**Hand-over after the customer visit: pick-and-place robot for a parts line**

The customer moves flat, airtight parts by hand from a bench to a lane beside it. They want a three-axis Cartesian robot with a vacuum head. We expect to sell 200 a year.

**The job**
- 10 kg at the tool.
- Field at least 500 mm along the bench by 450 mm across. Its near edge is at most 80 mm from the dowelled row of mounting holes.
- Part tops lie 40 mm above the mounting plate; lift at least 80 mm.
- 1 m/s level and 0.5 m/s upright. Either side of the field is crossed in 0.75 s.
- Added droop under full load below 0.5 mm. Level axes square within 0.1 mm in 300.

**The place**
- Nothing may stand in or beyond the lane.
- At most 1,250 mm along the bench, moving parts included.
- Existing plate: two rows, 176 mm apart, of M6 screws from below at 0, 150, 300, 450, 600 and 900 mm. Two 6 mm dowels sit in the lane-side row at 75 and 525 mm.
- Their tools fit ISO 9409-1-100-6-M8.
- Their drive unit gives 200 V and 700 W of motor power in all. Air is 5 bar.
- Dry, clean hall, guarded cell, two shifts.

**Safety and upkeep**
- Neither part nor head may drop if power or air fails.
- Earthing to IEC 60204-1.
- A hand leaning with 150 N must not damage a cover.
- No greasing within 5,000 km, about a year.
- Any moving cable can be changed alone.
- Below 65 kg, lifted by crane.

**Money and shop**

Works cost below €7,000 without the drive unit. We build linear slides and have a machine shop. One fitter assembles each robot, and new tooling must pay for itself within five years' output.

**Design reasoning**

**What the lane and the load demand**

The lane must stay open, so the outer end of the cross axis has no support. I call the bench axis X, the cross axis Y and the lift Z.

At 1 m/s, crossing 500 mm in 0.75 s allows 0.25 s for each ramp, which is 4 m/s². Y has 450 mm to cross and needs 3.3 m/s². I estimate the moving mass with payload, rotor and screw at 52 kg on X and 28 kg on Y. Head and part together are about 12.5 kg.

With the tool fully out, 651 mm from X's centre, the overturning moment is about 9.81 × (12.5 × 0.651 + 6.5 × 0.56 + 12 × 0.305) = 150 N m. The three terms are head with part, Y carriage with Z slide, and the Y beam.

**Options weighed**

| Choice | Taken | Loses, and why |
|---|---|---|
| Frame | Y cantilevered from one wide X slide | Gantry with a second rail: its leg stands in the lane |
| Level drives | Ball screw, 20 mm lead, direct | Belt at 100 mm a turn: 2π × 1.27 / 0.1 = 80 N where X needs 208 N, so it wants a reducer |
| Screw lead | 20 mm | 10 mm: 1 m/s would take 6,000 rpm |
| Z motor | Beside the screw, on a belt | In line: the case grows by over 100 mm on the end of a cantilever |
| Arm bracket | Sand casting | Milled from solid: a billet of 254 × 176 × 72 mm weighs 8.7 kg, most of it chips |

**Three axes inside 700 W**

| Axis | Needs | Motor and screw | Thrust, rated / peak |
|---|---|---|---|
| X | 52 × 4 = 208 N | 400 W, 16 × 20 | 355 / 1,075 N |
| Y | 28 × 3.33 = 93 N | 200 W, 16 × 20 | 180 / 540 N |
| Z | 12.5 × 9.81 = 123 N | 100 W, 12 × 10 | 175 / 520 N |

I size on rated thrust and keep the peak for friction and stops. Reaching 0.5 m/s in 40 mm adds 12.5 × 3.1 = 39 N on Z, which its peak covers. Half the power would give X 180 N, Y 90 N and Z 88 N, and each falls short. The three motors use exactly the 700 W. At 3,000 rpm the leads give 1,000 and 500 mm/s.

Each screw is held by a pair of angular-contact bearings at the driven end. At the other end a bearing floats, with 0.4 mm behind it for the screw's growth.

**Keeping the overhang stiff**

X has size 20 rails 124 mm apart. The 150 N m puts about 150 / 0.124 / 2 = 600 N on each of its four blocks. Y has size 15 rails 90 mm apart.

The Y base is an extruded trough between two hollow shoulders, with a second moment of area of about 880,000 mm⁴. The payload bends it by 98 × 554³ / (3 × 70,000 × 880,000) = 0.09 mm. The part hangs 141 mm in front of the beam's centre line, so it also twists it. The closed shoulders hold that to about the same again, by estimate.

Each carriage passes out through slots under the edges of a fixed cover. In a dry, clean hall this does without bellows.

**The bracket's height comes from the cable chain**

The X chain lies on a tray 8 mm above the bench and ends 178 mm above it. The difference of 170 mm is twice its 85 mm bend radius, and this sets the arm bracket at 72 mm high. The foot's corners have a 30 mm radius, because the lowered tool flange swings past when Y runs into its buffers.

**Z slide and vacuum head**

The head hangs 115 mm beside the Z screw, which makes 123 × 0.115 = 14 N m. Two size 12 rails with two blocks each, 42 mm apart, take it at about 14 / 0.042 / 2 = 170 N a block.

The motor's brake holds 0.6 N m, and the load turns the screw with 123 × 0.01 / 2π = 0.20 N m. The cup seals on a 92 mm circle. At 80 kPa it holds 530 N, and at the vacuum switch's 65 kPa 430 N. With X's ramp, a friction of 0.5 and twofold safety the part needs 10 × (9.81 + 4 / 0.5) × 2 = 356 N. The ejector's valve is normally open, so it runs on without 24 V. A non-return valve keeps the grip for a time without air.

**Pieces and processes at 200 a year**

| Pieces | Material | Process | What it asks of the shape |
|---|---|---|---|
| X and Y bases, long covers | Aluminium 6063-T6 | Extruded, sawn, milled or drilled | One section along the length; T-slots come free |
| Arm bracket | Aluminium A356 | Sand cast, milled on foot and deck | 8 mm walls, 2° draft, open below |
| End caps, carriages, saddle, blocks, nut and motor brackets, Z plate, slider, tool arm | Aluminium 6061-T6 | Milled | Bores and mating faces cut together where they must agree |
| Head body, cap, tool flange | Aluminium 6061-T6 | Turned, drilled | Pilots for centring |
| Retainers, spacers | Steel C45 | Turned, retainers drilled | Plain rings |
| Trays, cable box, duct, panel | S235, DC01; Y tray 5052 | Laser cut, bent where needed | Straight bends, clinch nuts |
| Z covers, lid, small plates | Aluminium 5052-H32 | Laser cut, bent where needed | Straight bends, one rolled corner |
| Root cover, motor cover, hood, slack box | ABS V0 | Injection moulded | 2.5 mm walls, 1° draft, 3° where core and cavity shut |

Five years bring 1,000 sets. That may, once costed, carry moulds for the four covers with awkward shapes, while plain boxes stay in sheet. To hold the cost, X and Y share nut brackets, motor brackets, couplings, bearings and retainers.

Guides, screws, motors, chains, connectors, vacuum parts and buffers are bought. The guide blocks and nuts of X and Y carry oil cartridges.

**Cables that come out one at a time**

Seven lines run in the X chain and five go on through the Y chain. Each cable in the X chain starts at a connector pair in the cable box. The chain bars snap open and the end clamps unscrew, so one cable lifts out of the chains alone. The user and Z encoder cables end in one shared socket on the hood, and neither would come out without the other. The Z encoder cable therefore has a connector pair in the hood, just before that socket, and the user cable comes out with the socket and the short tail. The Y encoder cable likewise shares its motor plug with the Y sensors' lead, and the lead to the Z encoder shares one with the Z sensor's, so each of these sensor leads has a small connector pair just before the plug. In the junction box the lead to the Z encoder shares its socket with a short lead, which unplugs from the board. The trays, cable box, duct, panel, X base and Z plate each have an earth screw or stud on a masked spot.

**Building it and squaring it**

1. Rails go on the X base. The drive, built up on the bench, is lowered into the trough; carriage, cover, end caps and X tray follow.
2. The arm bracket is pinned and bolted. The Y base is turned about one dowel until it is square to X, then bolted. The second dowel hole is reamed through both pieces together, because holes reamed apart cannot hold the angle.
3. The motor tray goes on, and Y is built like X. X chain, saddle, Z slide, Y tray, hood tray and Y chain follow, then the cables and their covers.
4. The head goes on before the two Z covers. These part at the slot, so they come off with the head in place.

One fitter can lift every piece; the heaviest, the X base, weighs about 10 kg. Three end caps take M8 swivel lifting eyes; each cap's four M4 screws have to be worked out for the sling's pull.

**Check against the brief**

The model that follows does not yet have the changes asked for below, and all of them must be made before release.

| Target | Verdict |
|---|---|
| 10 kg; axis thrust | Thrust and cup grip met on estimated masses; side load on the cup's level compensator to be tested |
| Field 500 × 450 mm, near edge within 80 mm | Met at the cup's axis: 550 × 500 mm, from 63 mm |
| Part tops at 40 mm, lift 80 mm | Met: the cup's lip travels from 30 to 130 mm |
| 1 and 0.5 m/s | Met by motor speed and lead; screw whirl at full speed to be tested |
| Crossing in 0.75 s | About 0.65 s on rated thrust; to be tested |
| Droop below 0.5 mm | Beam about 0.2 mm; guides and joints to be tested |
| Square to 0.1 in 300 mm | Set to 0.05 at assembly; to be tested |
| Lane open | Met; the encoder battery's case ends 7 mm short of the field |
| 1,250 mm along the bench | Met: 1,127 mm with the arm's sweep |
| Plate holes, tool face | Screw holes and tool face met; the cup and its compensator come off before another tool goes on. Both dowel holes are round and close-fitting, so a small error in their 450 mm jams them; one must become a slot along the row |
| 200 V, 700 W, 5 bar | Met |
| No drop | Head met for loss of power, but not for a broken Z belt, as the brake sits on the motor side of it; part met for loss of power, and how long the grip lasts without air is to be tested. The Z screw must get a power-off brake of its own, which a switch on the belt also sets; its torque for catching a falling head, and its room and weight on the overhang, have to be worked out |
| Earthing | Continuity to be tested on every metal part, as most have no earth point of their own |
| 150 N on a cover | Long covers strong enough, at 150 × 687 / 4 × 8.8 / 2,320 = 98 MPa against a yield of 170 MPa, but they sag on to the carriage; all other covers and the Y tray to be tested |
| No greasing in 5,000 km | X and Y guides met by their 10,000 km rating; X and Y nuts to be tested; Z missed, as it has no cartridges. Its blocks and nut must get them too; both grow longer, so their room in the Z case has to be worked out, and how far they run on one filling is to be tested |
| Cables changed alone | Met for the user cable, the Y and Z encoder cables and the lead to the Z encoder, by the connector pairs before their shared socket and plugs; met for the two power cables in the chains, once their earth wires are undone; missed for the head cable, which joins the leads of the release valve and vacuum switch without a connector and must get one in the head's body, and for the leads of the ejector and work sensor, which share one plug and must get one each |
| Below 65 kg | Not shown: the pieces add up to about 60 kg, of which X moves 33. It must be weighed, and lightened if it comes out over |
| €7,000, tooling | To be costed before release; served by the casting, shared drive parts and folded sheet |

Still open, to be settled before release:
- A hand in the middle of a long cover bends it 4 to 6 mm, and its edges clear the carriage by only 2 mm. It must get deeper ribs or more room.
- At the field's inner edge, the encoder battery's case stands 28 mm high beside the base. Thick parts cannot be set down over it. The cup's axis comes within 56 mm of the base's side there, so wide parts must be gripped farther out, and in an overrun of Y the lowered cup's rubber lip touches the base. Y's inner end stop must move out by 10 mm, which puts the near edge at 73 mm. The customer must be asked for the largest part, and the case moved if it is in the way.
- A full-speed overrun puts 2 × 26 / 0.008 = 6,500 N on the X tail block, 33 mm above its seat. That pulls each of its two M6 screws with about 10,700 N, as much as a class 8.8 screw's preload. The block must get four screws, and then be tested.

design.py (build123d, millimetres) builds the pieces and their assembly, and ends with product, the parts list, where each made piece names the folder of its shop programs. Its other words: bodies: what moves as one, the first standing still; joins: how the copies of a body hold; joints: a tree, each at 0 in the pose drawn; holds_by: the pair that keeps a setting, or hand, or load; stops: copies that meet at the end of a range; loops: pins that close a linkage; couples: gears, screws, belts and cables; cables: drawn only; order: each copy with the way it comes from, and how far; show: about six seconds of the product at work; stands: false if it is held, hung or bolted down; mounted: what a wall, door or bench holds; carries: the load of its use; yearly: how many are made in a year; spec: the ratings, loads, sizes and flows of such a product; drives: what moves each axis; tools: tool points with their payload; unit: two parts of one bought reducer or screw; tolerances: datums, sizes and fits that matter, by piece. Part 1 of 5:

FILE: design.py
"""Cantilever Cartesian robot: an X slide on the table, a Y slide across it, and a Z slide that carries a vacuum head."""
import math
from functools import cache
from types import SimpleNamespace as Sizes

from build123d import *


UP, DOWN, RIGHT, LEFT, BACK, FRONT = (0, 0, 1), (0, 0, -1), (1, 0, 0), (-1, 0, 0), (0, 1, 0), (0, -1, 0)
ORIGIN = (0, 0, 0)


def grid(xs, ys, zs):
    """Every combination of these coordinates; a single number stands for itself."""
    each = lambda v: v if isinstance(v, (list, tuple)) else [v]
    return [(x, y, z) for x in each(xs) for y in each(ys) for z in each(zs)]


def pair(half, middle=0):
    return middle - half, middle + half


def polar(radius, angle):
    return radius * math.cos(math.radians(angle)), radius * math.sin(math.radians(angle))


def circle_of(diameter, z, angles=(45, 135, 225, 315)):
    return [(*polar(diameter / 2, angle), z) for angle in angles]


# ---- Fastening: ISO 261 coarse pitches, ISO 273 medium clearance holes
PITCH = {3: 0.5, 4: 0.7, 5: 0.8, 6: 1.0, 8: 1.25, 10: 1.5}
TAP_DRILL = {3: 2.5, 4: 3.3, 5: 4.2, 6: 5.0, 8: 6.8, 10: 8.5}
CLEARANCE = {3: 3.4, 4: 4.5, 5: 5.5, 6: 6.6, 8: 9.0}
COUNTERBORE = {3: 6.1, 4: 8.1, 5: 9.5, 6: 11.0, 8: 14.0}
COUNTERSINK, SUNK = 9.6, 0.32  # for ISO 10642 M4, and how far its head lies below the face
CLINCH_HOLE = {4: 5.4, 5: 6.4}
TAPPING_PILOT, WASHER_T = 2.2, 0.8
WASHERS = {4: (4.3, 9, WASHER_T), 5: (5.3, 10, 1)}  # ISO 7089: bore, outside, thickness
DOWEL_D, DOWEL_L = 6, 16
DIAMOND = Sizes(shank=6.03, head=5.96, land=1.5, waist=4.8)  # a diamond pin, whose relieved head takes up 0.07 each way in the distance of two holes
LEAD_IN, EDGE_BREAK = 0.5, 0.3
PLAY = 0.04  # off each pilot and spigot
SPACER_PLAY = 0.1
CLAMP_GAP = 0.4  # under a retainer's flange, so that its spigot bears on the narrowest pair of rings

# ---- Ball guides of sizes 20, 15 and 12
GUIDE_20 = Sizes(rail_w=20, rail_h=15.5, pitch=60, rail_screw=5, sink_d=9.5, sink=8.5, w=42, length=69, steel=48, h=28, gap=6, holes=(16, 16), screw=5, thread=7.5, oiler=11)
GUIDE_15 = Sizes(rail_w=15, rail_h=12.5, pitch=60, rail_screw=4, sink_d=7.5, sink=5.3, w=34, length=57, steel=40, h=24, gap=4.5, holes=(13, 13), screw=4, thread=6, oiler=11)
GUIDE_12 = Sizes(rail_w=12, rail_h=8, pitch=25, rail_screw=3, sink_d=6, sink=4.5, w=27, length=34.7, steel=21.7, h=13, gap=3, holes=(7.5, 10), screw=3, thread=3.5, oiler=0)

# ---- End stops of 90 Shore A polyurethane, two at each end of each slide
# With 10 kg at full speed X brings 26 J and squeezes its pair by 8 of 13 free mm, Y 14 J and 6 of 10 mm, and Z, going down, 3 J and 3 of 8 mm.
LARGE_BUFFER = Sizes(piece="Large buffer", d=20, length=25, stud=6, stud_l=10)
SMALL_BUFFER = Sizes(piece="Small buffer", d=16, length=20, stud=5, stud_l=8)
BUMPER = Sizes(piece="Bumper", d=12, length=8, stud=4, stud_l=6)

# ---- The two level slides. In a slide's own frame x runs toward the motor and z = 0 is the base's underside.
X = Sizes(name="X", number=1, width=190, start=-260, end=770, carriage_at=0, carriage_w=254, cover_y=80,
          height=100, floor=17, wall=5, skin=3, trough=38, guide=GUIDE_20, rail_y=62, rail_l=750, block_x=49, block_sink=7,
          carriage_l=176, carriage_t=15, bearing_at=520, bolt_y=52, dowel_y=68, motor_l=128, plug_side=1,
          buffer=LARGE_BUFFER, buffer_at=(26, 34), notch=(12, 46), lock_side=-1,
          land=45, travel=(-135, 415))
Y = Sizes(name="Y", number=2, width=132, start=-674, end=63, carriage_at=-100, carriage_w=178, carriage_l=160, cover_y=53,
          height=90, floor=12, wall=5, skin=2.5, trough=34, guide=GUIDE_15, rail_y=45, rail_l=680, block_x=41, block_sink=4.5,
          carriage_t=12, bearing_at=33, bolt_y=43, dowel_y=55, motor_l=101, plug_side=-1,
          buffer=SMALL_BUFFER, buffer_at=(22, 32.5), notch=(10, 40), lock_side=1,
          land=0, foot_x=(-80, -48, -16, 16), foot_y=22, travel=(-460, 40))
SCREW_ABOVE_FLOOR, DECK_ABOVE_SCREW = 32, 27
SEAT_T, LEDGE_H, FOOT_T = 10, 1.5, 6  # metal under a rail, its datum ledge, metal under a base screw
SOLE_STOCK, SOLE_RELIEF = 0.6, 0.4  # a base's underside is milled parallel to its rail seats; the wide X base stands on a land at each side
BLOCK_SEAT = Sizes(depth=2, slack=0.5)  # the guide blocks of one rail lie against a shoulder of the carriage, and those of the other have slack
NOTCH_R, OVERTRAVEL = 9, 2  # corners of a carriage's notches for the buffers; from the end of travel to where each limit sensor trips
MOUNT = Sizes(x=(-200, -50, 100, 250, 400, 700), y=88, screw=6, thread=8.5, dowel_x=(-125, 325), hold_x=(-200, 80, 360, 640))  # in the X base's underside
LIFT = Sizes(z=25, screw=8, relief=3)  # each end cap is tapped for a swivel lifting eye with the M8 x 13 shank of DIN 580, and the block behind is relieved for its tip
LOCK = Sizes(x=-10, z=-13, screw=6, thread=9)  # for a transit screw through the base's side into the nut bracket
T_SLOT = Sizes(z=17, mouth=5.6, lip=2.5, room=8.6, depth=9)  # for M5 nuts
SLOT_GAP, RIDGE_GAP, RIDGE_PROUD = 2, 4, 3  # round the carriage's wings
CAP_T, CAP_CROWN, CAP_GRIP, EDGE_R = 12, 3.5, 5, 4
RIB = Sizes(y=10, t=4, groove=8, sunk=7, gap=3)  # two under each long cover, running in grooves of the carriage
WINDOW_R = 7  # corners of milled cable windows
TAIL_T, BEARING_BLOCK_T, WING_GRIP = 20, 30, 31
BALL_SCREW = Sizes(d=16, lead=20, journal=12, tail=10, end=10)
BALL_NUT = Sizes(d=28, length=58, flange=48, flats=40, flange_t=10, circle=38, angles=(45, 90, 135, 225, 270, 315), screw=5, oiler=10)  # DIN 69051
NUT_BRACKET = Sizes(length=40, w=52, below=22)
THRUST = Sizes(bore=12, d=28, w=8, split=17.2, shoulder=10, retainer=44, circle=36, flange=5, spigot=4 + CLAMP_GAP, spacer=10, spacer_d=16, nut=(19, 22, 8))  # 7001 pair, RN12 nut
TAIL_BEARING = Sizes(bore=10, d=26, w=8, split=15.1, inset=4)  # 6000
FLOAT = 0.4  # behind each tail bearing, for the screw's growth as it warms
SERVO_60 = Sizes(side=60, pilot=50, pilot_h=3, circle=70, flange=7, screw=5, shaft=14, shaft_l=30, encoder=26, rotor=30)  # 60 mm servo flange
MOTOR_BRACKET_L, COUPLING_AT = 62, 46
COUPLING = Sizes(d=34, length=38, hub=14, screw_y=11.5, screw_x=(5, 33), seat=5)
COUPLING_WINDOW = Sizes(x=(14, 55), w=34, r=5.5, floor=12)
HALL = Sizes(length=24, w=12, h=7, holes=8, reach=5)  # it trips when the magnet comes within reach of its middle
MAGNET_D, MAGNET_T, MAGNET_SUNK = 6, 3, 1.5
LEAD_WINDOW = Sizes(x=645, y=62, length=44, w=22)  # into the X base's hollow shoulders
BASE_EARTH = (700, 82)
LEAD_HOLE = Sizes(d=11, z=32, right=420, left=640)
LEAD_SLOT = Sizes(x=485, length=44, h=13, leads=((500, 8), (470, 7)))  # passes the X motor's plugs; each lead's place and diameter

# ---- Arm bracket and saddle
ARM_BRACKET = Sizes(h=72, foot=15, foot_r=30, length=194, w=144, deck=14, wall=8, rib=8, draft=2, sink=6)  # the foot's corners clear the lowered tool flange when Y runs into its buffers
SADDLE = Sizes(w=180, t=15,
               upstand=Sizes(left=-23, t=15, h=45), pocket=((-38, 43), (-46, 58)), pocket_floor=4, air=(22, 8.5), air_d=6)
for s in (X, Y):
    s.axis = s.floor + SCREW_ABOVE_FLOOR
    s.deck = s.axis + DECK_ABOVE_SCREW
    s.shoulder = s.deck + BLOCK_SEAT.depth - s.guide.h
    s.groove = s.deck + s.carriage_t - RIB.sunk
    s.ridge = s.height + RIDGE_PROUD
    s.ridge_in = s.width / 2 + RIDGE_GAP
    s.ridge_y = (s.ridge_in + s.carriage_w / 2) / 2
    s.rail_at = (s.start + TAIL_T + s.bearing_at) / 2
    s.motor_at = s.bearing_at + BEARING_BLOCK_T + MOTOR_BRACKET_L
    s.limit, s.home = s.carriage_at + s.travel[0] - OVERTRAVEL - HALL.reach, s.carriage_at + s.travel[1] + OVERTRAVEL + HALL.reach
ARM_Z = X.ridge + ARM_BRACKET.h
SADDLE_Z = ARM_Z + Y.ridge
SADDLE_TOP = SADDLE_Z + SADDLE.t
X.place, Y.place = Rot(0, 0, -90), Pos(0, 0, ARM_Z)
X.tails, Y.tails = (X.start + TAIL_T / 2, X.end - TAIL_T / 2), (Y.start + TAIL_T / 2,)
X.cover_x, Y.cover_x = X.tails, (*Y.tails, Y.end - 7)
X.ridge_screws, Y.ridge_screws = (-70, 0, 70), (-56, 56)
RIDGE_DOWEL_X = -30
BEARING_BOLT_X = pair(7.5, BEARING_BLOCK_T / 2)
NUT_BRACKET_SCREWS = (pair(12), pair(21))
CAP_SCREWS = (pair(23), pair(20))
Y_PIVOT_X, Y_SET_X = -86, 22  # Y is turned about the first dowel until it is square to X; the second's hole is then drilled and reamed through base and bracket together

# ---- Z slide. Its frame lies on the saddle's front face, in line with the screw; z counts from the table.
Z_PLACE = Pos(-76, -SADDLE.w / 2, 0)
Z = Sizes(at=201, travel=(-20, 80), screw_y=-38, rail_x=32, rail_l=195, rail_at=252.5, motor_x=72, motor_l=125, magnet=-4)
Z.home = Z.at + Z.travel[1] + Z.magnet
Z_CASE = Sizes(left=-49, right=107, front=-63, front_r=24, top=400, conduit=(78, -40),
               bottom=133, slot_w=27, slot=(146, 316), seam=0.3, vents=(285, 295, 305, 315, 325, 335), vent=(-21, 22, 4),
               screw_x=21, side_y=-4, side_z=(155, 360), lid_screws=((-30, 30, 90), 374), lid_flange=368)
Z_PLATE = Sizes(t=10, top=380, key=2, seat_w=14, bolt_x=(-14, 14, 48), bolt_z=(276, 305), dowel_x=(-14, 48), sink=6.5,
                window=((50, 96), (168, 204)), lead_z=212, earth=(72, 157))
Z_FLOOR = Sizes(z=(Z_CASE.bottom, 147), bolt_x=(-38, 42, 76), sink=10.5, buffer=(29, -8), vent_d=10.5, vents=((59, -12), (59, 3), (59, 18), (92, 3), (92, 18)))
Z_TOP = Sizes(z=(315, 335), half=38, foot=17.5, back=2, r=7, bolt_x=10, bumper=(30, -10))
Z_MOUNT = Sizes(z=(342, 372), half=22, t=7, foot=11, r=8, bolt_x=12, bolt_z=360, slot=(-6, 2), guard_x=17)  # the motor's angle; the Z plate's slots for it slacken the belt by 6
Z_SCREW = Sizes(d=12, lead=10, journal=8, tail=6, end=6)
Z_NUT = Sizes(d=24, length=42, flange=40, flats=29, flange_t=8, circle=32, angles=(60, 120, 240, 300), screw=4, oiler=0)
Z_THRUST = Sizes(bore=8, d=22, w=7, split=12.5, shoulder=4, retainer=38, circle=30, flange=4, spigot=2 + CLAMP_GAP, spacer=10, spacer_d=12, nut=(14, 16, 6.5))  # 708 pair, RN08 nut
Z_TAIL_BEARING = Sizes(bore=6, d=19, w=6, split=10.2, inset=2)  # 626
SLIDER = Sizes(half=45.5, gap=18.5, body=36.5, body_z=(-11, 23), top=55, back=17, front=-20, grip=7, blocks=(1.5, 43.5),
               tongue=24, tip=-32, foot=-23, ledge=-19, lip=3, screw_x=6, screw_z=(-4, 12))
SERVO_40 = Sizes(side=40, pilot=30, pilot_h=2.5, circle=46, flange=5, screw=4, shaft=8, shaft_l=25, encoder=24, rotor=18)  # 40 mm servo flange
BRAKE_L = 36
PULLEY = Sizes(teeth=24, d=22.2, flange=26, hub=18, hub_h=7, h=20, z=350, key_z=9)  # 3 mm pitch
KEY = Sizes(w=2, length=12, depth=1.2)  # DIN 6885 A, for shafts of 6 to 8
BELT_W, BELT_T = 9, 1.3

# ---- Head. Its frame lies on the tool's axis, at the underside of the tool arm.
HEAD_AT = (-191, -141, Z.at + SLIDER.ledge)
HEAD_PLACE = Pos(*HEAD_AT)
HEAD = Sizes(d=82, h=112, cap=8, cap_r=6, screw_z=106,
             bore=49, pilot=54, cap_play=0.1, room=74, foot=8, spigot=3, circle=64, cap_spigot=11, cap_room=64, cap_t=3, outlet=26, inlet_d=8, inlet_z=88)
TOOL_ARM = Sizes(h=38, end=149, back=-16, fillet=9, key=3, port=(39.5, 19), spare=(132, -26),
                 port_depth=18, riser_y=-27, valve_x=(92, 132))
TONGUE_X = Z_PLACE.position.X - HEAD_AT[0]
FLANGE = Sizes(d=125, t=12, edge=1, circle=100, screw=8, pin=8, recess=63, recess_h=6,  # tool face: ISO 9409-1-100-6-M8
               neck=34, neck_d=74, web=8, thread=11)
TOOL_FACE = -FLANGE.neck - FLANGE.t
RECESS_FLOOR = TOOL_FACE + FLANGE.recess_h
SENSOR = Sizes(angle=223, radius=54, w=22, h=22, ends=(-12, 70), screws=(0, 20))
VALVE = Sizes(x=(85, 138), length=70, z=(3, 36), ports=((114, -57), (105, -76)), grip=12)
HOLDER = Sizes(d=20, flats=24, head=8, z=(-80, 30), room=(-30, 20), room_d=16, stem=12, flat=5, collar=6, stroke=20, bore=5)  # the cup's level compensator
MANIFOLD = Sizes(length=42, w=16, h=14, pitch=14)
CUP = Sizes(thread=10, boss=12, plate=76, d=100, h=14)
CUP_TOP = HOLDER.z[0] - HOLDER.stroke - HOLDER.collar
CUP_LIP = CUP_TOP - CUP.boss - CUP.h

# ---- Energy chains. In a chain's frame the fixed pin is the origin and x runs toward the loop.
LINK = Sizes(pitch=50, h=35, side=8, bar=20, bar_t=4, pin=10, bracket=34, screw=23, divider=2.5,
             peg=4, peg_r=12, peg_h=2, comb=6, clamp_h=8, squeeze=0.3)
HUNG_T, TRAY_T, SHEET_T = 3, 2, 1.5
X_TRAY = Sizes(z=8, y=(-548, 195), out=231, wall=24, lip=25, bolts=(-490, -320, -60, 170), notch=24, earth=(128, -440))
Y_TRAY = Sizes(z=110, x=(-688, 30), back=192, lip=128, wall_end=-140, wall=200, narrow=90, tongue=(120, 143), bolts=(-650, -490, -330, -170), earth=(102, 128))
X_CHAIN = Sizes(name="X", w=98, radius=85, links=14, reach=305, way=-1, lanes=(33, 22, 11, 0, -11, -22, -33), lines=(7, 8, 8, 6, 6, 8, 8), dividers=(5, -16),
                place=Location((171, -210, X_TRAY.z + LINK.h / 2), (0, 0, 90)))
Y_CHAIN = Sizes(name="Y", w=82, radius=75, links=13, reach=-115, way=-1, lanes=(17, 4, 28, -9, -22), lines=(8, 6, 8, 6, 8), dividers=(-15,),
                place=Location((-355, 136, Y_TRAY.z + LINK.h / 2), (0, 0, 180)))

# ---- Covers, boxes and fittings, in the robot's frame
SHELL, DRAFT = 2.5, 1  # wall and draft of the mouldings
SEAM = 1.5  # between a moulding and what it is not screwed to
SHUT_OFF = 3  # lean of the rim or the edges of each opening in a moulding, where core and cavity shut on each other
INSIDE_R, OUTSIDE_R = SHELL / 2, 1.5 * SHELL  # where two walls of a moulding meet
LEAN, SHUT_LEAN = (math.tan(math.radians(angle)) for angle in (DRAFT, SHUT_OFF))
CABLE_BOX = Sizes(x=(114, 229), back=-262, top=67, lip_y=-232, lip_z=51, screws=(-520, -402, -285), screw_z=18, notch=(-520, -450, 49), earth=(-425, 48))
SOCKETS = Sizes(power=(139, 38), signal=(177, 42), gland=(213, 48), air=((196, 20), (215, 20)))
BATTERY = Sizes(y=(-704, -446), w=49, z=(3, 28), bolts=(-675, -485), lid_screws=(-31, (-690, -460)), grip=2,
                socket=Sizes(w=16, length=26, top=41, d=10, depth=9))
DUCT = Sizes(x=(-338, 30), front=91, top=150, screws=(-310, -150, 10), screw_z=121, earth=(10, 172))
MOTOR_TRAY = Sizes(x=(66, 246), back=62, flange=45, flange_from=69, tongue=(117, 222.5, 89), window=(122, 194, -52, -12), earth=(218, -44), bond=(103, 48), bolts=((73, 89), pair(47)), ear=(14, 22))
ROOT_COVER = Sizes(x=(63.5, 116), top_y=119, back=142, knee=25, inner=94, gusset=76, mouth=24, r=7, window=(63, 83), screws=((90, 37), (90, 14)))
MOTOR_COVER = Sizes(x=(117, 256), bulge=3, r=8, hood=((228, 97), (245, 85)), hood_h=47, leg_y=72, screws=((128, 14), (236, 14)), end_screw=14)
SLACK_BOX = Sizes(x=(107, 207), y=(-149, 0), crease=-92, nose=-15, pillar=50, screws=((115, 199), (-48, -8)))
HOOD = Sizes(x=(-222, 11), y=(87, 185), z=(244, 301), r=7, screws=(-202, -7), front_z=274, back_z=249, bolts=(-145, -100, -55),
             bulge=((-190, 193), (-104, 210), (-60, 204), (-24, 192)), bulge_z=(295, 290), step=2, step_r=2)
HOOD_FLOOR = Y_TRAY.z + 2 * Y_CHAIN.radius
HOOD_EARTH = (-100, 170)
PANEL = Sizes(at=(-40, 131), w=64, length=72, screws=(pair(27.5), pair(31.5)), round=(-17, 17), spare=(11, 18), air=((7, -3), (-17, -3)), plug=(0, -20), earth=(23, 2))
BOX_PLATE = Sizes(x=(-195, -4), y=(-52, 66), t=3, spare=(-188, -11))
JUNCTION = Sizes(at=(-97.5, 2), length=135, w=106, h=42, lid=12, r=6, screws=(pair(60.5), pair(46)), gland=(8, 24), plug=(2, 26),
                 wall=3, feet=(pair(52), pair(34)), boss=5, air_y=40, air_d=12)
BOARD = Sizes(length=80, w=56, t=1.6, holes=(pair(35), pair(23)), hole=3.2, headers=(30, -30))
PLUG = Sizes(w=45, t=17, h=42, screws=16.65, nose=(25, 8), flange=(39, 12.5), post=6, grip=14)  # 15-way D-sub, IEC 60807-3
TIE = Sizes(x=(-140, -114), y=-78.5, w=20, h=9.5, base=3)  # under the Y carriage's front wing
BRANCH = Sizes(at=(-118, 130, HOOD_FLOOR + 5.5), length=32, d=11, y=5)
COUPLER = Sizes(at=(-224, -62, 320), way=(0.42, -0.5, -0.76), d=15, length=34, boot=25)  # M12 connector pair, IEC 61076-2
HARNESS = Sizes(y=-370, x={0: 130, 1: 147, 2: 164, 5: 196, 6: 213})  # the cable in each of these lanes starts at a connector pair in the cable box, and so is changed alone
POWER_LANES, SIGNAL_LANES = (1, 6), (0, 2, 5)
SENSOR_PLUG = Sizes(length=24, w=10, h=7)  # parts a sensor lead from the encoder plug that it shares
CONDUIT_D, CONDUIT_THREAD, CONDUIT_HOLE, CONDUIT_FITTING_H = 21, 25, 25.5, 28
AIR_X = Y.carriage_at + SADDLE.air[0]
PAYLOAD_KG, HAND_N = 10, 150  # rated load, and a hand that leans on a cover or tray


# ---- Features
def toward(point, way):
    return Location(Plane(origin=point, z_dir=way))


def block(xs, ys, zs, mode=Mode.ADD):
    with Locations(tuple(sum(v) / 2 for v in (xs, ys, zs))):
        Box(*(abs(v[1] - v[0]) for v in (xs, ys, zs)), mode=mode)


def boss(points, way, d, length):
    """Round stock that stands out of a face."""
    with Locations(*[toward(p, way) for p in points]):
        Cylinder(d / 2, length, align=(Align.CENTER, Align.CENTER, Align.MIN))


def drilled(points, way, d, depth):
    """Holes into a face that looks this way."""
    with Locations(*[toward(p, way) for p in points]):
        Cylinder(d / 2, depth, align=(Align.CENTER, Align.CENTER, Align.MAX), mode=Mode.SUBTRACT)


def tapped(points, way, size, depth):
    """Blind threads, drilled three pitches deeper."""
    drilled(points, way, size, depth)
    drilled(points, way, TAP_DRILL[size], depth + 3 * PITCH[size])


def reamed(points, way, depth=DOWEL_L / 2 + 1, through=0):
    """Dowel holes, H7; the dowel stops where the reamer did."""
    drilled(points, way, DOWEL_D, depth)
    drilled(points, way, DOWEL_D - 0.2, through or depth + 1)


def counterbored(points, way, size, sink, depth):
    drilled(points, way, CLEARANCE[size], depth)
    drilled(points, way, COUNTERBORE[size], sink)


def coned(points, way, d, depth):
    """A 90 degree mouth, d across."""
    with Locations(*[toward(p, way) for p in points]):
        Cone(d / 2 - depth, d / 2, depth, align=(Align.CENTER, Align.CENTER, Align.MAX), mode=Mode.SUBTRACT)


def seat(point, way, d, depth):
    """A bored H7 seat with its lead-in."""
    drilled([point], way, d, depth)
    coned([point], way, d + 2 * LEAD_IN, LEAD_IN)


def outline(corners, plane=Plane.XY):
    """A sketch through corners (u, v) or (u, v, radius)."""
    flat = [c[:2] for c in corners]
    if sum(a[0] * b[1] - a[1] * b[0] for a, b in zip(flat, flat[1:] + flat[:1])) < 0:
        flat.reverse()
    with BuildSketch(plane) as sketch:
        Polygon(*flat, align=None)
        for radius in sorted({c[2] for c in corners if len(c) > 2 and c[2]}):
            spots = [c[:2] for c in corners if c[2:] == (radius,)]
            fillet([v for v in sketch.vertices() if any(math.dist((v.X, v.Y), p) < 1e-4 for p in spots)], radius)
    return sketch.sketch


def oblong(us, vs, radius=0):
    return [(us[0], vs[0], radius), (us[1], vs[0], radius), (us[1], vs[1], radius), (us[0], vs[1], radius)]


def mirrored(half):
    return half + [(-c[0], *c[1:]) for c in reversed(half)]


def section_plane(axis, at):
    return {"x": (Plane.YZ.offset(at), RIGHT), "y": (Plane.XZ.offset(-at), BACK), "z": (Plane.XY.offset(at), UP)}[axis]


def prism(corners, axis, span, mode=Mode.ADD):
    """An outline extruded along x (corners are y, z), y (x, z) or z (x, y)."""
    plane, way = section_plane(axis, span[0])
    extrude(outline(corners, plane), amount=span[1] - span[0], dir=way, mode=mode)


def turned(corners, mode=Mode.ADD):
    """An outline (radius, z) revolved about z."""
    revolve(outline(corners, Plane.XZ), Axis.Z, mode=mode)


def hexagon(flats, span, mode=Mode.ADD):
    prism([polar(flats / math.sqrt(3), 60 * k) for k in range(6)], "z", span, mode)


def folded(path, t, radius=None):
    """The section of a sheet that lies to the left of a path, bent to an inside radius (t, if none is given)."""
    ways = [(Vector(*b) - Vector(*a)).normalized() for a, b in zip(path, path[1:])]
    near, far, r = [], [], radius or t
    for point, before, after in zip(path, ways[:1] + ways, ways + ways[-1:]):
        shift, turn = (before + after) * (t / (1 + before.dot(after))), round(before.cross(after).Z)
        near.append((*point, {0: 0, 1: r + t, -1: r}[turn]))
        far.append((point[0] - shift.Y, point[1] + shift.X, {0: 0, 1: r, -1: r + t}[turn]))
    return near + far[::-1]


def slotted(spots, length, w, axis, span, mode=Mode.SUBTRACT):
    """Round-ended slots, length overall, that lie along the first coordinate of a prism's outline."""
    plane, way = section_plane(axis, span[0])
    with BuildSketch(plane) as sketch:
        with Locations(*spots):
            SlotOverall(length, w)
    extrude(sketch.sketch, amount=span[1] - span[0], dir=way, mode=mode)


def inset(span, by):
    return span[0] + by, span[1] - by


def pillow(corners, span, radius):
    """An upright prism whose top edges are rounded."""
    with BuildPart() as part:
        prism(corners, "z", span)
        fillet(part.edges().group_by(Axis.Z)[-1], radius)
    return part.part


def tapered(corners, span, radius=0, draft=DRAFT):
    """An upright prism that narrows by a mould's draft, with its top edges rounded."""
    with BuildPart() as part:
        extrude(outline(corners, Plane.XY.offset(span[0])), amount=span[1] - span[0], taper=draft)
        if radius:
            fillet(part.edges().group_by(Axis.Z)[-1], radius)
    return part.part


def creases(body):
    """The sharp edges of a body, each with a point that lies in the body only if the edge is an inside corner."""
    normals = {}
    for face in body.faces():
        for edge in face.edges():
            normals.setdefault(edge, []).append(face.normal_at(edge @ 0.5))
    return {edge: edge @ 0.5 + (n[0] - n[-1]).normalized() * 0.1 for edge, n in normals.items() if n[0].get_angle(n[-1]) > 10}


def hollows(body):
    """Its sharp inside corners."""
    return [edge for edge, beside in creases(body).items() if body.is_inside(beside)]


def brushed(sheet, t):
    """A bent sheet, t thick, whose cut edges are broken on both sides. Round holes stay square for clinch nuts and studs"""
    with BuildPart() as part:
        add(sheet)
        chamfer([edge for edge in creases(part.part) if not edge.is_closed and abs(edge.length - t) > 1e-3], EDGE_BREAK)
    return part.part


def leaning(way):
    """The way that a wall looks once it has its draft."""
    return tuple((Vector(way) + Vector(UP) * LEAN).normalized())


def wall_holes(points, way):
    """Screw holes from points on a moulding's inside."""
    drilled([Vector(p) + Vector(way) * (SHELL + 1) for p in points], way, CLEARANCE[4], SHELL + 2)


# ---- Level slides
def rail_holes(guide, length, middle=0):
    count = int(length // guide.pitch) + 1
    return [middle + (k - (count - 1) / 2) * guide.pitch for k in range(count)]


def base_section(s):
    """The extrusion: a trough between two hollow shoulders, with a T-slot and a lip on each side"""
    half, top, slot = s.width / 2, s.shoulder + LEDGE_H, T_SLOT
    lip, back = half - slot.lip, half - slot.depth
    (m0, m1), (r0, r1) = pair(slot.mouth / 2, slot.z), pair(slot.room / 2, slot.z)
    relief = [(half - s.land, SOLE_RELIEF), (half - s.land, -SOLE_STOCK)] if s.land else []
    rim = mirrored([*relief, (half, -SOLE_STOCK, EDGE_R), (half, m0), (lip, m0), (lip, r0), (back, r0), (back, r1), (lip, r1), (lip, m1), (half, m1),
                    (half, s.deck - SLOT_GAP, 1), (half - s.skin, s.deck - SLOT_GAP, 1), (half - s.skin, top), (s.trough, top), (s.trough, s.floor, 2)])
    roof, inner, outer = s.shoulder - SEAT_T, s.trough + s.wall, half - s.wall
    voids = [[(inner, s.wall, 2), (back - 4, s.wall, 2), (back - 4, r1 + 3, 2), (outer, r1 + 3, 0.5), (outer, roof, 0.5), (inner, roof, 0.5)]]
    if s.floor > 2 * FOOT_T:
        voids.append(oblong((6, s.trough - 2), (FOOT_T, s.floor - FOOT_T), 2))
    return rim, voids + [[(-c[0], *c[1:]) for c in void] for void in voids]


def wing_bolts(s, z):
    return grid([*s.tails, *(s.bearing_at + x for x in BEARING_BOLT_X)], pair(s.bolt_y), z)


def wing_dowels(s, z):
    return grid([s.tails[0], s.bearing_at + BEARING_BLOCK_T / 2], pair(s.dowel_y), z)


def sensor_holes(s, z):
    return grid([*pair(HALL.holes, s.home), *pair(HALL.holes, s.limit)], 0, z)


def lock_hole(s):
    """Where the transit screw goes in, and the way that this side looks."""
    return [(s.carriage_at + LOCK.x, s.lock_side * s.width / 2, s.axis + LOCK.z)], (0, s.lock_side, 0)


def slide_base(s):
    rim, voids = base_section(s)
    span, stock, inside = (s.start, s.end), (s.shoulder, s.shoulder + LEDGE_H), s.width / 2 - s.skin
    ledge = pair(s.rail_l / 2, s.rail_at)
    with BuildPart() as part:
        prism(rim, "x", span)
        for void in voids:
            prism(void, "x", span, Mode.SUBTRACT)
        block(span, pair(s.width / 2), (-SOLE_STOCK, 0), Mode.SUBTRACT)
        for side in (-1, 1):  # rail seats, each with a datum ledge on its inner side
            block(span, (side * (s.rail_y - s.guide.rail_w / 2), side * inside), stock, Mode.SUBTRACT)
        for xs in ((s.start, ledge[0]), (ledge[1], s.end)):
            block(xs, pair(inside), stock, Mode.SUBTRACT)
        drilled(grid(rail_holes(s.guide, s.rail_l, s.rail_at), pair(s.rail_y), s.shoulder), UP, s.guide.rail_screw, SEAT_T)
        drilled(wing_bolts(s, s.shoulder), UP, 6, SEAT_T)
        reamed(wing_dowels(s, s.shoulder), UP, DOWEL_L / 2, SEAT_T)
        tapped(sensor_holes(s, s.floor), UP, 3, 7)
        drilled(*lock_hole(s), CLEARANCE[LOCK.screw], s.width / 2 - s.trough)
    return part.part


def make_x_base():
    window = LEAD_WINDOW
    with BuildPart() as part:
        add(slide_base(X))
        for y in pair(window.y):
            prism(oblong(pair(window.length / 2, window.x), pair(window.w / 2, y), WINDOW_R), "z", (X.shoulder - SEAT_T, X.shoulder), Mode.SUBTRACT)
        drilled([(*BASE_EARTH, X.shoulder)], UP, 4, SEAT_T)
        drilled(grid(LEAD_HOLE.right, X.width / 2, LEAD_HOLE.z), BACK, LEAD_HOLE.d, X.wall)
        drilled(grid(LEAD_HOLE.left, -X.width / 2, LEAD_HOLE.z), FRONT, LEAD_HOLE.d, X.wall)
        slotted([(LEAD_SLOT.x, LEAD_HOLE.z)], LEAD_SLOT.length, LEAD_SLOT.h, "y", (X.width / 2 - X.wall, X.width / 2))
        tapped(grid(MOUNT.x, pair(MOUNT.y), 0), DOWN, MOUNT.screw, MOUNT.thread)
        reamed(grid(MOUNT.dowel_x, -MOUNT.y, 0), DOWN)
        drilled(grid(MOUNT.hold_x, 0, X.floor), UP, CLEARANCE[6], X.floor)  # it is screwed down by these while its lands are milled
    return part.part


def make_y_base():
    with BuildPart() as part:
        add(slide_base(Y))
        counterbored(grid(Y.foot_x, pair(Y.foot_y), Y.floor), UP, 6, Y.floor - FOOT_T, Y.floor)
        drilled(grid((Y_PIVOT_X, Y_SET_X), 0, Y.floor), UP, DOWEL_D, Y.floor)
    return part.part


def cover_section(s):
    half, skirt, rib, (near, far) = s.width / 2, s.deck + s.carriage_t + SLOT_GAP - s.height, s.groove + RIB.gap - s.height, pair(RIB.t / 2, RIB.y)
    return mirrored([(half, 0, EDGE_R), (half, skirt), (half - s.skin, skirt), (half - s.skin, -s.skin, 0.8), (far, -s.skin, 1), (far, rib, 0.5), (near, rib, 0.5), (near, -s.skin, 1)])


def rib_grooves(xs, zs):
    for y in pair(RIB.y):
        block(xs, pair(RIB.groove / 2, y), zs, Mode.SUBTRACT)


def slide_cover(s):
    with BuildPart() as part:
        prism(cover_section(s), "x", (s.start, s.end))
        drilled(grid(s.cover_x, pair(s.cover_y), 0), UP, CLEARANCE[4], s.skin)
    return part.part


def make_x_cover():
    return slide_cover(X)


def make_y_cover():
    with BuildPart() as part:
        add(slide_cover(Y))
        chamfer(part.faces().sort_by(Axis.Z)[-1].edges().sort_by(Axis.X)[-1], EDGE_BREAK)  # no cap covers this sawn end
    return part.part


def crown_radius(s):
    return round(s.width ** 2 / 8 / CAP_CROWN, -2)


def end_cap(s):
    """Origin on the screw's axis, in the face that meets the base."""
    with BuildPart() as part:
        prism(oblong(pair(s.width / 2), (-s.axis, s.height - s.axis), EDGE_R), "x", (-CAP_T, 0))
        with Locations((crown_radius(s) - CAP_T, 0)):
            Cylinder(crown_radius(s), 2 * s.height, mode=Mode.INTERSECT)
        counterbored(grid(-CAP_T, *CAP_SCREWS), LEFT, 4, CAP_T - CAP_GRIP, CAP_T)
        drilled([(0, 0, LIFT.z)], RIGHT, LIFT.screw, CAP_T)
    return part.part


def make_x_end_cap():
    return end_cap(X)


def make_y_end_cap():
    return end_cap(Y)


def winged_block(s, span, bolt_x):
    """A wall across the slide: its wings stand on the shoulders, and its belly hangs in the trough"""
    belly, half, under, top = SERVO_60.side / 2, s.width / 2 - s.skin - 1, s.shoulder - s.axis, s.height - s.skin - s.axis
    with BuildPart() as part:
        prism(mirrored([(belly, -belly), (belly, under), (half, under), (half, top)]), "x", span)
        rib_grooves(span, (s.groove - s.axis, top))
        counterbored(grid(bolt_x, pair(s.bolt_y), top), UP, 6, top - under - WING_GRIP, top - under)
        reamed(grid(sum(span) / 2, pair(s.dowel_y), under), DOWN)
    return part.part


def buffer_spots(s, x):
    return grid(x, pair(s.buffer_at[0]), s.buffer_at[1])


def stud_holes(points, way, buffer):
    tapped(points, way, buffer.stud, buffer.stud_l + 1.5)


def tail_block(s):
    with BuildPart() as part:
        add(winged_block(s, pair(TAIL_T / 2), 0))
        drilled([(TAIL_T / 2, 0, 0)], RIGHT, TAIL_BEARING.d - 4, TAIL_T)
        seat((TAIL_T / 2, 0, 0), RIGHT, TAIL_BEARING.d, TAIL_BEARING.inset + TAIL_BEARING.w + FLOAT)
        stud_holes(buffer_spots(s, TAIL_T / 2), RIGHT, s.buffer)
        drilled([(-TAIL_T / 2, 0, LIFT.z)], LEFT, CLEARANCE[LIFT.screw], LIFT.relief)
        tapped(grid(-TAIL_T / 2, *CAP_SCREWS), LEFT, 4, 9)
        tapped(grid(0, pair(s.cover_y), s.height - s.skin - s.axis), UP, 4, 9)
    return part.part


def make_x_tail_block():
    return tail_block(X)


def make_y_tail_block():
    return tail_block(Y)


def about_x(points):
    """A pattern drawn about z, laid about x."""
    return [(z, y, -x) for x, y, z in points]


def bearing_block(s):
    t = BEARING_BLOCK_T
    with BuildPart() as part:
        add(winged_block(s, (0, t), BEARING_BOLT_X))
        drilled([(t, 0, 0)], RIGHT, THRUST.d - 4, t)
        seat((t, 0, 0), RIGHT, THRUST.d, t - THRUST.shoulder)
        tapped(about_x(circle_of(THRUST.circle, t)), RIGHT, 3, 8)
        tapped(about_x(circle_of(SERVO_60.circle, t)), RIGHT, 5, 13)
        stud_holes(buffer_spots(s, 0), LEFT, s.buffer)
    return part.part


def make_x_bearing_block():
    return bearing_block(X)


def make_y_bearing_block():
    with BuildPart() as part:
        add(bearing_block(Y))
        tapped(grid(Y.cover_x[1] - Y.bearing_at, pair(Y.cover_y), Y.height - Y.skin - Y.axis), UP, 4, 9)
    return part.part


def retainer_radii(b):
    return (b.d - 5) / 2, (b.d - 2 * PLAY) / 2, (b.retainer - PLAY) / 2


def retainer(b):
    """Its spigot clamps the outer rings; its rim centres the motor bracket"""
    bore, spigot, rim = retainer_radii(b)
    with BuildPart() as part:
        turned([(bore, -b.spigot), (spigot - LEAD_IN, -b.spigot), (spigot, LEAD_IN - b.spigot), (spigot, 0), (rim, 0),
                (rim, b.flange - LEAD_IN), (rim - LEAD_IN, b.flange), (bore, b.flange)])
        drilled(circle_of(b.circle, b.flange), UP, CLEARANCE[3], b.flange)
    return part.part


def make_retainer():
    return retainer(THRUST)


def make_z_retainer():
    return retainer(Z_THRUST)


def spacer(b):
    """Between the inner rings and the locknut"""
    with BuildPart() as part:
        turned(oblong(((b.bore + SPACER_PLAY) / 2, b.spacer_d / 2), (0, b.spacer)))
    return part.part


def make_spacer():
    return spacer(THRUST)


def make_z_spacer():
    return spacer(Z_THRUST)


def make_motor_bracket():
    """A square tube from the bearing block to the motor, with a window over the coupling's screws"""
    half, length = SERVO_60.side / 2, MOTOR_BRACKET_L
    with BuildPart() as part:
        prism(oblong(pair(half), pair(half), 4), "x", (0, length))
        seat(ORIGIN, LEFT, THRUST.retainer, length)
        seat((length, 0, 0), RIGHT, SERVO_60.pilot, SERVO_60.pilot_h + 1)
        drilled(about_x(circle_of(SERVO_60.circle, length)), RIGHT, CLEARANCE[5], length)
        prism(oblong(COUPLING_WINDOW.x, pair(COUPLING_WINDOW.w / 2), COUPLING_WINDOW.r), "z", (COUPLING_WINDOW.floor, half), Mode.SUBTRACT)
    return part.part


def make_nut_bracket():
    """Hangs the ball nut under the carriage"""
    b = NUT_BRACKET
    with BuildPart() as part:
        prism(mirrored([(b.w / 2, -b.below, 6), (b.w / 2, DECK_ABOVE_SCREW)]), "x", pair(b.length / 2))
        seat((b.length / 2, 0, 0), RIGHT, BALL_NUT.d, b.length)
        tapped(about_x(circle_of(BALL_NUT.circle, b.length / 2, BALL_NUT.angles)), RIGHT, 5, 12)
        tapped(grid(*NUT_BRACKET_SCREWS, DECK_ABOVE_SCREW), UP, 5, 12)
        drilled([(0, 0, -b.below)], DOWN, MAGNET_D + 0.1, MAGNET_SUNK)
        for side in (-1, 1):
            tapped([(LOCK.x, side * b.w / 2, LOCK.z)], (0, side, 0), LOCK.screw, LOCK.thread)
    return part.part


def block_holes(g, x=0, y=0, z=0):
    return grid(pair(g.holes[0], x), pair(g.holes[1], y), z)


def block_screws(s, z):
    return [p for x, y, _ in grid(pair(s.block_x), pair(s.rail_y), 0) for p in block_holes(s.guide, x, y, z)]


def block_seats(s):
    """The y of each seat's walls. The first seat's inner wall is the datum that squares the carriage to its rails."""
    inner, outer = pair(s.guide.w / 2, s.rail_y)
    return (-outer - BLOCK_SEAT.slack, -inner), (inner - BLOCK_SEAT.slack, outer + BLOCK_SEAT.slack)


def carriage_plan(s):
    """A notch at each end makes room for the buffers."""
    end, side, (deep, wide) = s.carriage_l / 2, s.carriage_w / 2, s.notch
    return mirrored([(end, -side, 2), (end, -wide), (end - deep, -wide, NOTCH_R), (end - deep, wide, NOTCH_R), (end, wide), (end, side, 2)])


def carriage(s):
    """A plate on four guide blocks, whose wings rise in a ridge on each side of the cover"""
    high, t = s.ridge - s.deck, s.carriage_t
    with BuildPart() as part:
        prism(carriage_plan(s), "z", (0, high))
        block(pair(s.carriage_l / 2), pair(s.ridge_in), (t, high), Mode.SUBTRACT)
        for ys in block_seats(s):
            block(pair(s.carriage_l / 2), ys, (0, BLOCK_SEAT.depth), Mode.SUBTRACT)
        rib_grooves(pair(s.carriage_l / 2), (t - RIB.sunk, t))
        counterbored(block_screws(s, t), UP, s.guide.screw, s.block_sink, t)
        counterbored(grid(*NUT_BRACKET_SCREWS, t), UP, 5, t - 6.5, t)
        reamed(grid(RIDGE_DOWEL_X, pair(s.ridge_y), high), UP, DOWEL_L / 2)
    return part.part


def make_x_carriage():
    with BuildPart() as part:
        add(carriage(X))
        tapped(grid(X.ridge_screws, pair(X.ridge_y), X.ridge - X.deck), UP, 8, 18)
    return part.part


def make_y_carriage():
    with BuildPart() as part:
        add(carriage(Y))
        counterbored(grid(Y.ridge_screws, pair(Y.ridge_y), 0), DOWN, 6, 10, Y.ridge - Y.deck)
        tapped(grid([x - Y.carriage_at for x in TIE.x], TIE.y, 0), DOWN, 4, 9)
    return part.part


def arm_casting(stock=0):
    """A ribbed tub, open below, on a foot that spans the X cover; stock lies on the foot's underside and rim and on the deck"""
    b, slope = ARM_BRACKET, math.tan(math.radians(ARM_BRACKET.draft))

    def drafted(xs, ys, radius, zs):
        grow = (zs[1] - zs[0]) * slope
        with BuildPart() as piece:
            loft([outline(oblong(inset(xs, -grow), inset(ys, -grow), radius + grow), Plane.XY.offset(zs[0])),
                  outline(oblong(xs, ys, radius), Plane.XY.offset(zs[1]))], ruled=True)
        return piece.part

    foot = pair(X.carriage_w / 2 + stock / 2), pair(X.carriage_l / 2 + stock / 2)
    with BuildPart() as part:
        if stock:
            add(drafted(*foot, b.foot_r, (-stock, b.foot)))
        else:
            prism(oblong(*foot, b.foot_r), "z", (0, b.foot))
        add(drafted(pair(b.length / 2), pair(b.w / 2), 12, (b.foot, b.h)))
        if stock:
            extrude(part.faces().sort_by(Axis.Z)[-1], amount=stock, taper=b.draft)
        fillet(part.faces().filter_by(Plane.XY).sort_by(Axis.Z)[1].inner_wires()[0].edges(), 4)
        for ys in ((b.rib / 2 + 1, b.w / 2 - b.wall), (b.wall - b.w / 2, -b.rib / 2 - 1)):
            pocket = drafted(pair(b.length / 2 - b.wall), ys, 8, (-stock, b.h - b.deck))
            add(pocket.fillet(4, pocket.edges().group_by(Axis.Z)[-1]), mode=Mode.SUBTRACT)
    return part.part


def make_arm_bracket():
    b = ARM_BRACKET
    with BuildPart() as part:
        add(arm_casting())
        counterbored(grid(pair(X.ridge_y), X.ridge_screws, b.foot), UP, 8, b.sink, b.foot)
        drilled(grid(pair(X.ridge_y), -RIDGE_DOWEL_X, 0), DOWN, DOWEL_D, b.foot)
        drilled(grid(Y.foot_x, pair(Y.foot_y), b.h), UP, 6, b.deck)
        reamed(grid(Y_PIVOT_X, 0, b.h), UP, DOWEL_L / 2)
        drilled(grid(Y_SET_X, 0, b.h), UP, DOWEL_D, DOWEL_L / 2)
        tapped(grid(*MOTOR_TRAY.bolts, b.h), UP, 5, 9.5)
    return part.part


def z_plate_bolts(y):
    return grid(Z_PLATE.bolt_x, y, Z_PLATE.bolt_z)


def z_plate_dowels(y):
    return grid(Z_PLATE.dowel_x, y, sum(Z_PLATE.bolt_z) / 2)


def make_saddle():
    """Its front rises in an upstand, which alone carries and locates the Z plate."""
    b, up, (front, back), ends = SADDLE, SADDLE.upstand, pair(SADDLE.w / 2), pair(Y.carriage_l / 2)
    on_front = lambda points: [Vector(p) + Z_PLACE.position - Vector(Y.carriage_at, 0, SADDLE_Z) for p in points]
    with BuildPart() as part:
        prism(oblong(ends, (front, back), 2), "z", (0, up.h))
        block(ends, (front + up.t, back), (b.t, up.h), Mode.SUBTRACT)
        block((ends[0], up.left), (front, back), (b.t, up.h), Mode.SUBTRACT)
        prism(oblong(*b.pocket, WINDOW_R), "z", (b.pocket_floor, b.t), Mode.SUBTRACT)  # lightens it, and lets the air tube rise into the junction box
        drilled([(b.air[0], back, b.air[1])], BACK, b.air_d, back - b.pocket[1][1])
        tapped(grid(Y.ridge_screws, pair(Y.ridge_y), 0), DOWN, 6, 9.5)
        reamed(grid(RIDGE_DOWEL_X, pair(Y.ridge_y), 0), DOWN)
        drilled([(x + JUNCTION.at[0] - Y.carriage_at, y + JUNCTION.at[1], z) for x, y, z in grid(*JUNCTION.feet, b.t)], UP, 4, b.t)
        tapped(on_front(z_plate_bolts(0)), FRONT, 6, up.t)
        reamed(on_front(z_plate_dowels(0)), FRONT, DOWEL_L / 2 + 2)
        tapped(grid([x - Y.carriage_at for x in HOOD.bolts], back, b.t / 2), BACK, 5, 10)
    return part.part


# ---- Z slide
Z_INSIDE = inset((Z_CASE.left, Z_CASE.right), SHEET_T)
Z_SEAT_Y = Z_PLATE.key - Z_PLATE.t
Z_BLOCK_Y = (Z_CASE.front + SHEET_T - Z.screw_y, Z_SEAT_Y - Z.screw_y)
Z_RAIL_SEATS = [sorted(side * (Z.rail_x - GUIDE_12.rail_w / 2 + w) for w in (0, Z_PLATE.seat_w)) for side in (-1, 1)]
Z_KEYWAYS = [inset(Z_FLOOR.z, -PLAY / 2), inset(Z_TOP.z, -PLAY / 2), (Z_MOUNT.z[0], Z_PLATE.top)]


def side_screws(x):
    return grid(x, Z_CASE.side_y, Z_CASE.side_z)


def lid_screws(y):
    return grid(Z_CASE.lid_screws[0], y, Z_CASE.lid_screws[1])


def tension_screws(y):
    return grid(pair(Z_MOUNT.bolt_x, Z.motor_x), y, Z_MOUNT.bolt_z)


def tension_slots():
    """The middle of each slot, and their length overall."""
    slack, taut = Z_MOUNT.slot
    return [(x + (slack + taut) / 2, z) for x, _, z in tension_screws(0)], taut - slack + CLEARANCE[5]


def make_z_plate():
    """The Z slide's back and the motor's heat sink. Each rail lies against the inner wall of its seat, and each block in a keyway"""
    p, seats = Z_PLATE, (-Z_PLATE.t, Z_SEAT_Y)
    with BuildPart() as part:
        block(Z_INSIDE, (-p.t, 0), (Z_CASE.bottom, p.top))
        for xs in Z_RAIL_SEATS:
            block(xs, seats, (Z_CASE.bottom, p.top), Mode.SUBTRACT)
        for zs in Z_KEYWAYS:
            block(Z_INSIDE, seats, zs, Mode.SUBTRACT)
        drilled(grid(Z_FLOOR.bolt_x, 0, sum(Z_FLOOR.z) / 2), BACK, 5, p.t)
        drilled(grid(pair(Z_TOP.bolt_x), 0, sum(Z_TOP.z) / 2), BACK, CLEARANCE[5], p.t)
        slotted(*tension_slots(), CLEARANCE[5], "y", (-p.t, 0))
        drilled(grid(pair(Z.rail_x), 0, rail_holes(GUIDE_12, Z.rail_l, Z.rail_at)) + grid(0, 0, pair(HALL.holes, Z.home)), BACK, 3, p.t)
        drilled([*lid_screws(0), (p.earth[0], 0, p.earth[1])], BACK, 4, p.t)
        counterbored(z_plate_bolts(-p.t), FRONT, 6, p.sink, p.t)
        reamed(z_plate_dowels(0), BACK, DOWEL_L / 2 - 1.5)
        prism(oblong(*p.window, WINDOW_R), "y", (-p.t, 0), Mode.SUBTRACT)
        drilled([(0, -p.t, p.lead_z)], FRONT, 14, p.t)
        for x, way in zip(Z_INSIDE, (LEFT, RIGHT)):
            tapped(side_screws(x), way, 3, 6)
    return part.part


def z_case_plan(gap=0, y=0):
    """The inside of the two covers, from the back at y."""
    (left, right), front = inset(Z_INSIDE, gap), Z_CASE.front + SHEET_T + gap
    return [(left, y), (left, front, 2), (right, front, Z_CASE.front_r - SHEET_T - gap), (right, y)]


def floor_buffers(z):
    return grid(pair(Z_FLOOR.buffer[0]), Z_FLOOR.buffer[1], z)


def top_bumpers(z):
    return grid(pair(Z_TOP.bumper[0]), Z_TOP.bumper[1], z)


def make_z_bottom_block():
    """The case's floor, with the tail bearing and the motor's air inlets. Origin on the screw's axis, in the underside"""
    b, t, (front, back) = Z_FLOOR, Z_FLOOR.z[1] - Z_FLOOR.z[0], Z_BLOCK_Y
    with BuildPart() as part:
        prism([(x, y - Z.screw_y, *radius) for x, y, *radius in z_case_plan(y=Z_SEAT_Y)], "z", (0, t))
        drilled([(0, 0, t)], UP, Z_TAIL_BEARING.d - 4, t)
        seat((0, 0, t), UP, Z_TAIL_BEARING.d, Z_TAIL_BEARING.inset + Z_TAIL_BEARING.w + FLOAT)
        stud_holes(floor_buffers(t), UP, SMALL_BUFFER)
        drilled([(*spot, t) for spot in b.vents], UP, b.vent_d, t)
        counterbored(grid(b.bolt_x, front, t / 2), FRONT, 5, b.sink, back - front)
        tapped(grid(pair(Z_CASE.screw_x), front, t / 2), FRONT, 4, 9)
    return part.part


def make_z_top_block():
    """Its narrow foot lets the upper guide blocks pass. Origin on the screw's axis, in the underside"""
    b, t, (front, back) = Z_TOP, Z_TOP.z[1] - Z_TOP.z[0], Z_BLOCK_Y
    with BuildPart() as part:
        prism(mirrored([(b.half, front, 2), (b.half, b.back, 2), (b.foot, b.back, b.r), (b.foot, back)]), "z", (0, t))
        drilled([(0, 0, t)], UP, Z_THRUST.d - 4, t)
        seat((0, 0, t), UP, Z_THRUST.d, t - Z_THRUST.shoulder)
        tapped(circle_of(Z_THRUST.circle, t), UP, 3, 8)
        stud_holes(top_bumpers(0), DOWN, BUMPER)
        tapped(grid(pair(b.bolt_x), back, t / 2), BACK, 5, 10)
        tapped(grid(pair(Z_CASE.screw_x), front, t / 2), FRONT, 4, 9)
    return part.part


def z_mount_plan():
    m = Z_MOUNT
    return mirrored([(m.half, -m.half, m.r), (m.half, Z_BLOCK_Y[1])])


def guard_screws(z):
    return grid(pair(Z_MOUNT.guard_x), Z_BLOCK_Y[1] - Z_MOUNT.foot / 2, z)


def make_z_motor_plate():
    """An angle that slides on the Z plate to tension the belt, and leads the motor's heat into it. Origin in the motor's flange face"""
    m, high, back = Z_MOUNT, Z_MOUNT.z[1] - Z_MOUNT.z[0], Z_BLOCK_Y[1]
    with BuildPart() as part:
        prism(z_mount_plan(), "z", (0, high))
        block(pair(m.half), (-m.half, back - m.foot), (m.t, high), Mode.SUBTRACT)
        seat(ORIGIN, DOWN, SERVO_40.pilot, m.t)
        drilled(circle_of(SERVO_40.circle, 0), DOWN, 4, m.t)
        drilled(grid(pair(m.bolt_x), back, m.bolt_z - m.z[0]), BACK, 5, m.foot)
        tapped(guard_screws(high), UP, 3, 6)
    return part.part


def make_belt_guard():
    """A roof over the motor's pulley, on which the conduit's lines may lie"""
    m = Z_MOUNT
    with BuildPart() as part:
        prism(mirrored([(m.half, -m.half, m.r), (m.half, Z_BLOCK_Y[1] - 0.5, 2)]), "z", (0, SHEET_T))
        drilled(guard_screws(SHEET_T), UP, CLEARANCE[3], SHEET_T)
    return part.part


def slider_screws(y):
    return [(across, y, along) for z in SLIDER.blocks for x in pair(Z.rail_x) for along, across, _ in block_holes(GUIDE_12, z, x)]


def z_nut_screws(z):
    return [(y, x, z) for x, y, z in circle_of(Z_NUT.circle, z, Z_NUT.angles)]

def make_z_slider():
    """Nut housing and carriage in one, with a wing on two guide blocks at each side. Its tongue reaches through the cover, and the tool arm rests on its lip"""
    b, tongue, (low, high) = SLIDER, (SLIDER.tongue - PLAY) / 2, SLIDER.body_z
    with BuildPart() as part:
        block(pair(b.body), (b.front, b.back), b.body_z)
        block(pair(b.half), (b.back - b.grip, b.back), (low, b.top))
        block(pair(b.gap), (b.back - b.grip, b.back), (high, b.top), Mode.SUBTRACT)
        block(pair(tongue), (b.tip, b.front), (b.ledge, high))
        block(pair(tongue), (b.tip - b.lip, b.front), (b.foot, b.ledge))
        seat((0, 0, low), DOWN, Z_NUT.d, high - low)
        tapped(z_nut_screws(low), DOWN, 4, 10)
        counterbored(slider_screws(b.front), FRONT, 3, b.back - b.front - b.grip, b.back - b.front)
        tapped(grid(pair(b.screw_x), b.tip, b.screw_z), FRONT, 5, 11)
        drilled([(0, b.back, Z.magnet)], BACK, MAGNET_D + 0.1, MAGNET_SUNK)
    return part.part


def z_cover_screws(side):
    return grid(side * Z_CASE.screw_x, Z_CASE.front, [sum(Z_FLOOR.z) / 2, sum(Z_TOP.z) / 2])


def z_cover_sheet():
    """The case's front and right side. Its slot is open to the left, so that it comes off with the head in place."""
    c, t, edge = Z_CASE, SHEET_T, -Z_CASE.slot_w / 2
    with BuildPart() as part:
        prism(folded([(edge, c.front), (c.right, c.front), (c.right, 0)], t, c.front_r - t), "z", (c.bottom, c.top))
        prism(oblong((edge - 5, -edge), c.slot, 1), "y", (c.front, c.front + t), Mode.SUBTRACT)
        slotted([(c.vent[0], z) for z in c.vents], *c.vent[1:], "x", (c.right - t, c.right))
        drilled(z_cover_screws(1), FRONT, CLEARANCE[4], t)
        drilled(side_screws(c.right), RIGHT, CLEARANCE[3], t)
    return part.part


def make_z_cover():
    return brushed(z_cover_sheet(), SHEET_T)


def z_side_cover_sheet():
    """The case's left side, which is drawn out upward."""
    c, t = Z_CASE, SHEET_T
    with BuildPart() as part:
        prism(folded([(c.left, 0), (c.left, c.front), (-c.slot_w / 2 - c.seam, c.front)], t), "z", (c.bottom, c.top))
        drilled(z_cover_screws(-1), FRONT, CLEARANCE[4], t)
        drilled(side_screws(c.left), LEFT, CLEARANCE[3], t)
    return part.part


def make_z_side_cover():
    return brushed(z_side_cover_sheet(), SHEET_T)


def make_z_lid():
    """Stays on the Z plate with the conduit when the covers are off."""
    c, t = Z_CASE, TRAY_T
    with BuildPart() as part:
        prism(folded([(t, c.lid_flange), (t, c.top), (c.front, c.top)], t), "x", Z_INSIDE)
        prism(z_case_plan(c.seam, t), "z", (c.lid_flange, c.top), Mode.INTERSECT)
        drilled([(*c.conduit, c.top)], UP, CONDUIT_HOLE, t)
        drilled(lid_screws(t), BACK, CLEARANCE[4], t)
    return part.part


# ---- Head
def arm_screws(y):
    return grid(pair(SLIDER.screw_x, TONGUE_X), y, [z - SLIDER.ledge for z in SLIDER.screw_z])


def tool_arm_plan():
    """An eye for the head, and a bar that leaves it along its front tangent."""
    a, r = TOOL_ARM, HEAD.d / 2
    with BuildSketch() as plan:
        Circle(r)
        Polygon((0, -r), (a.end, -r), (a.end, a.back), (0, a.back), align=None)
        fillet([v for v in plan.vertices() if abs(v.Y - a.back) < 1e-4 and v.X < r], a.fillet)
        fillet(plan.vertices().group_by(Axis.X)[-1], 2)
    return plan.sketch
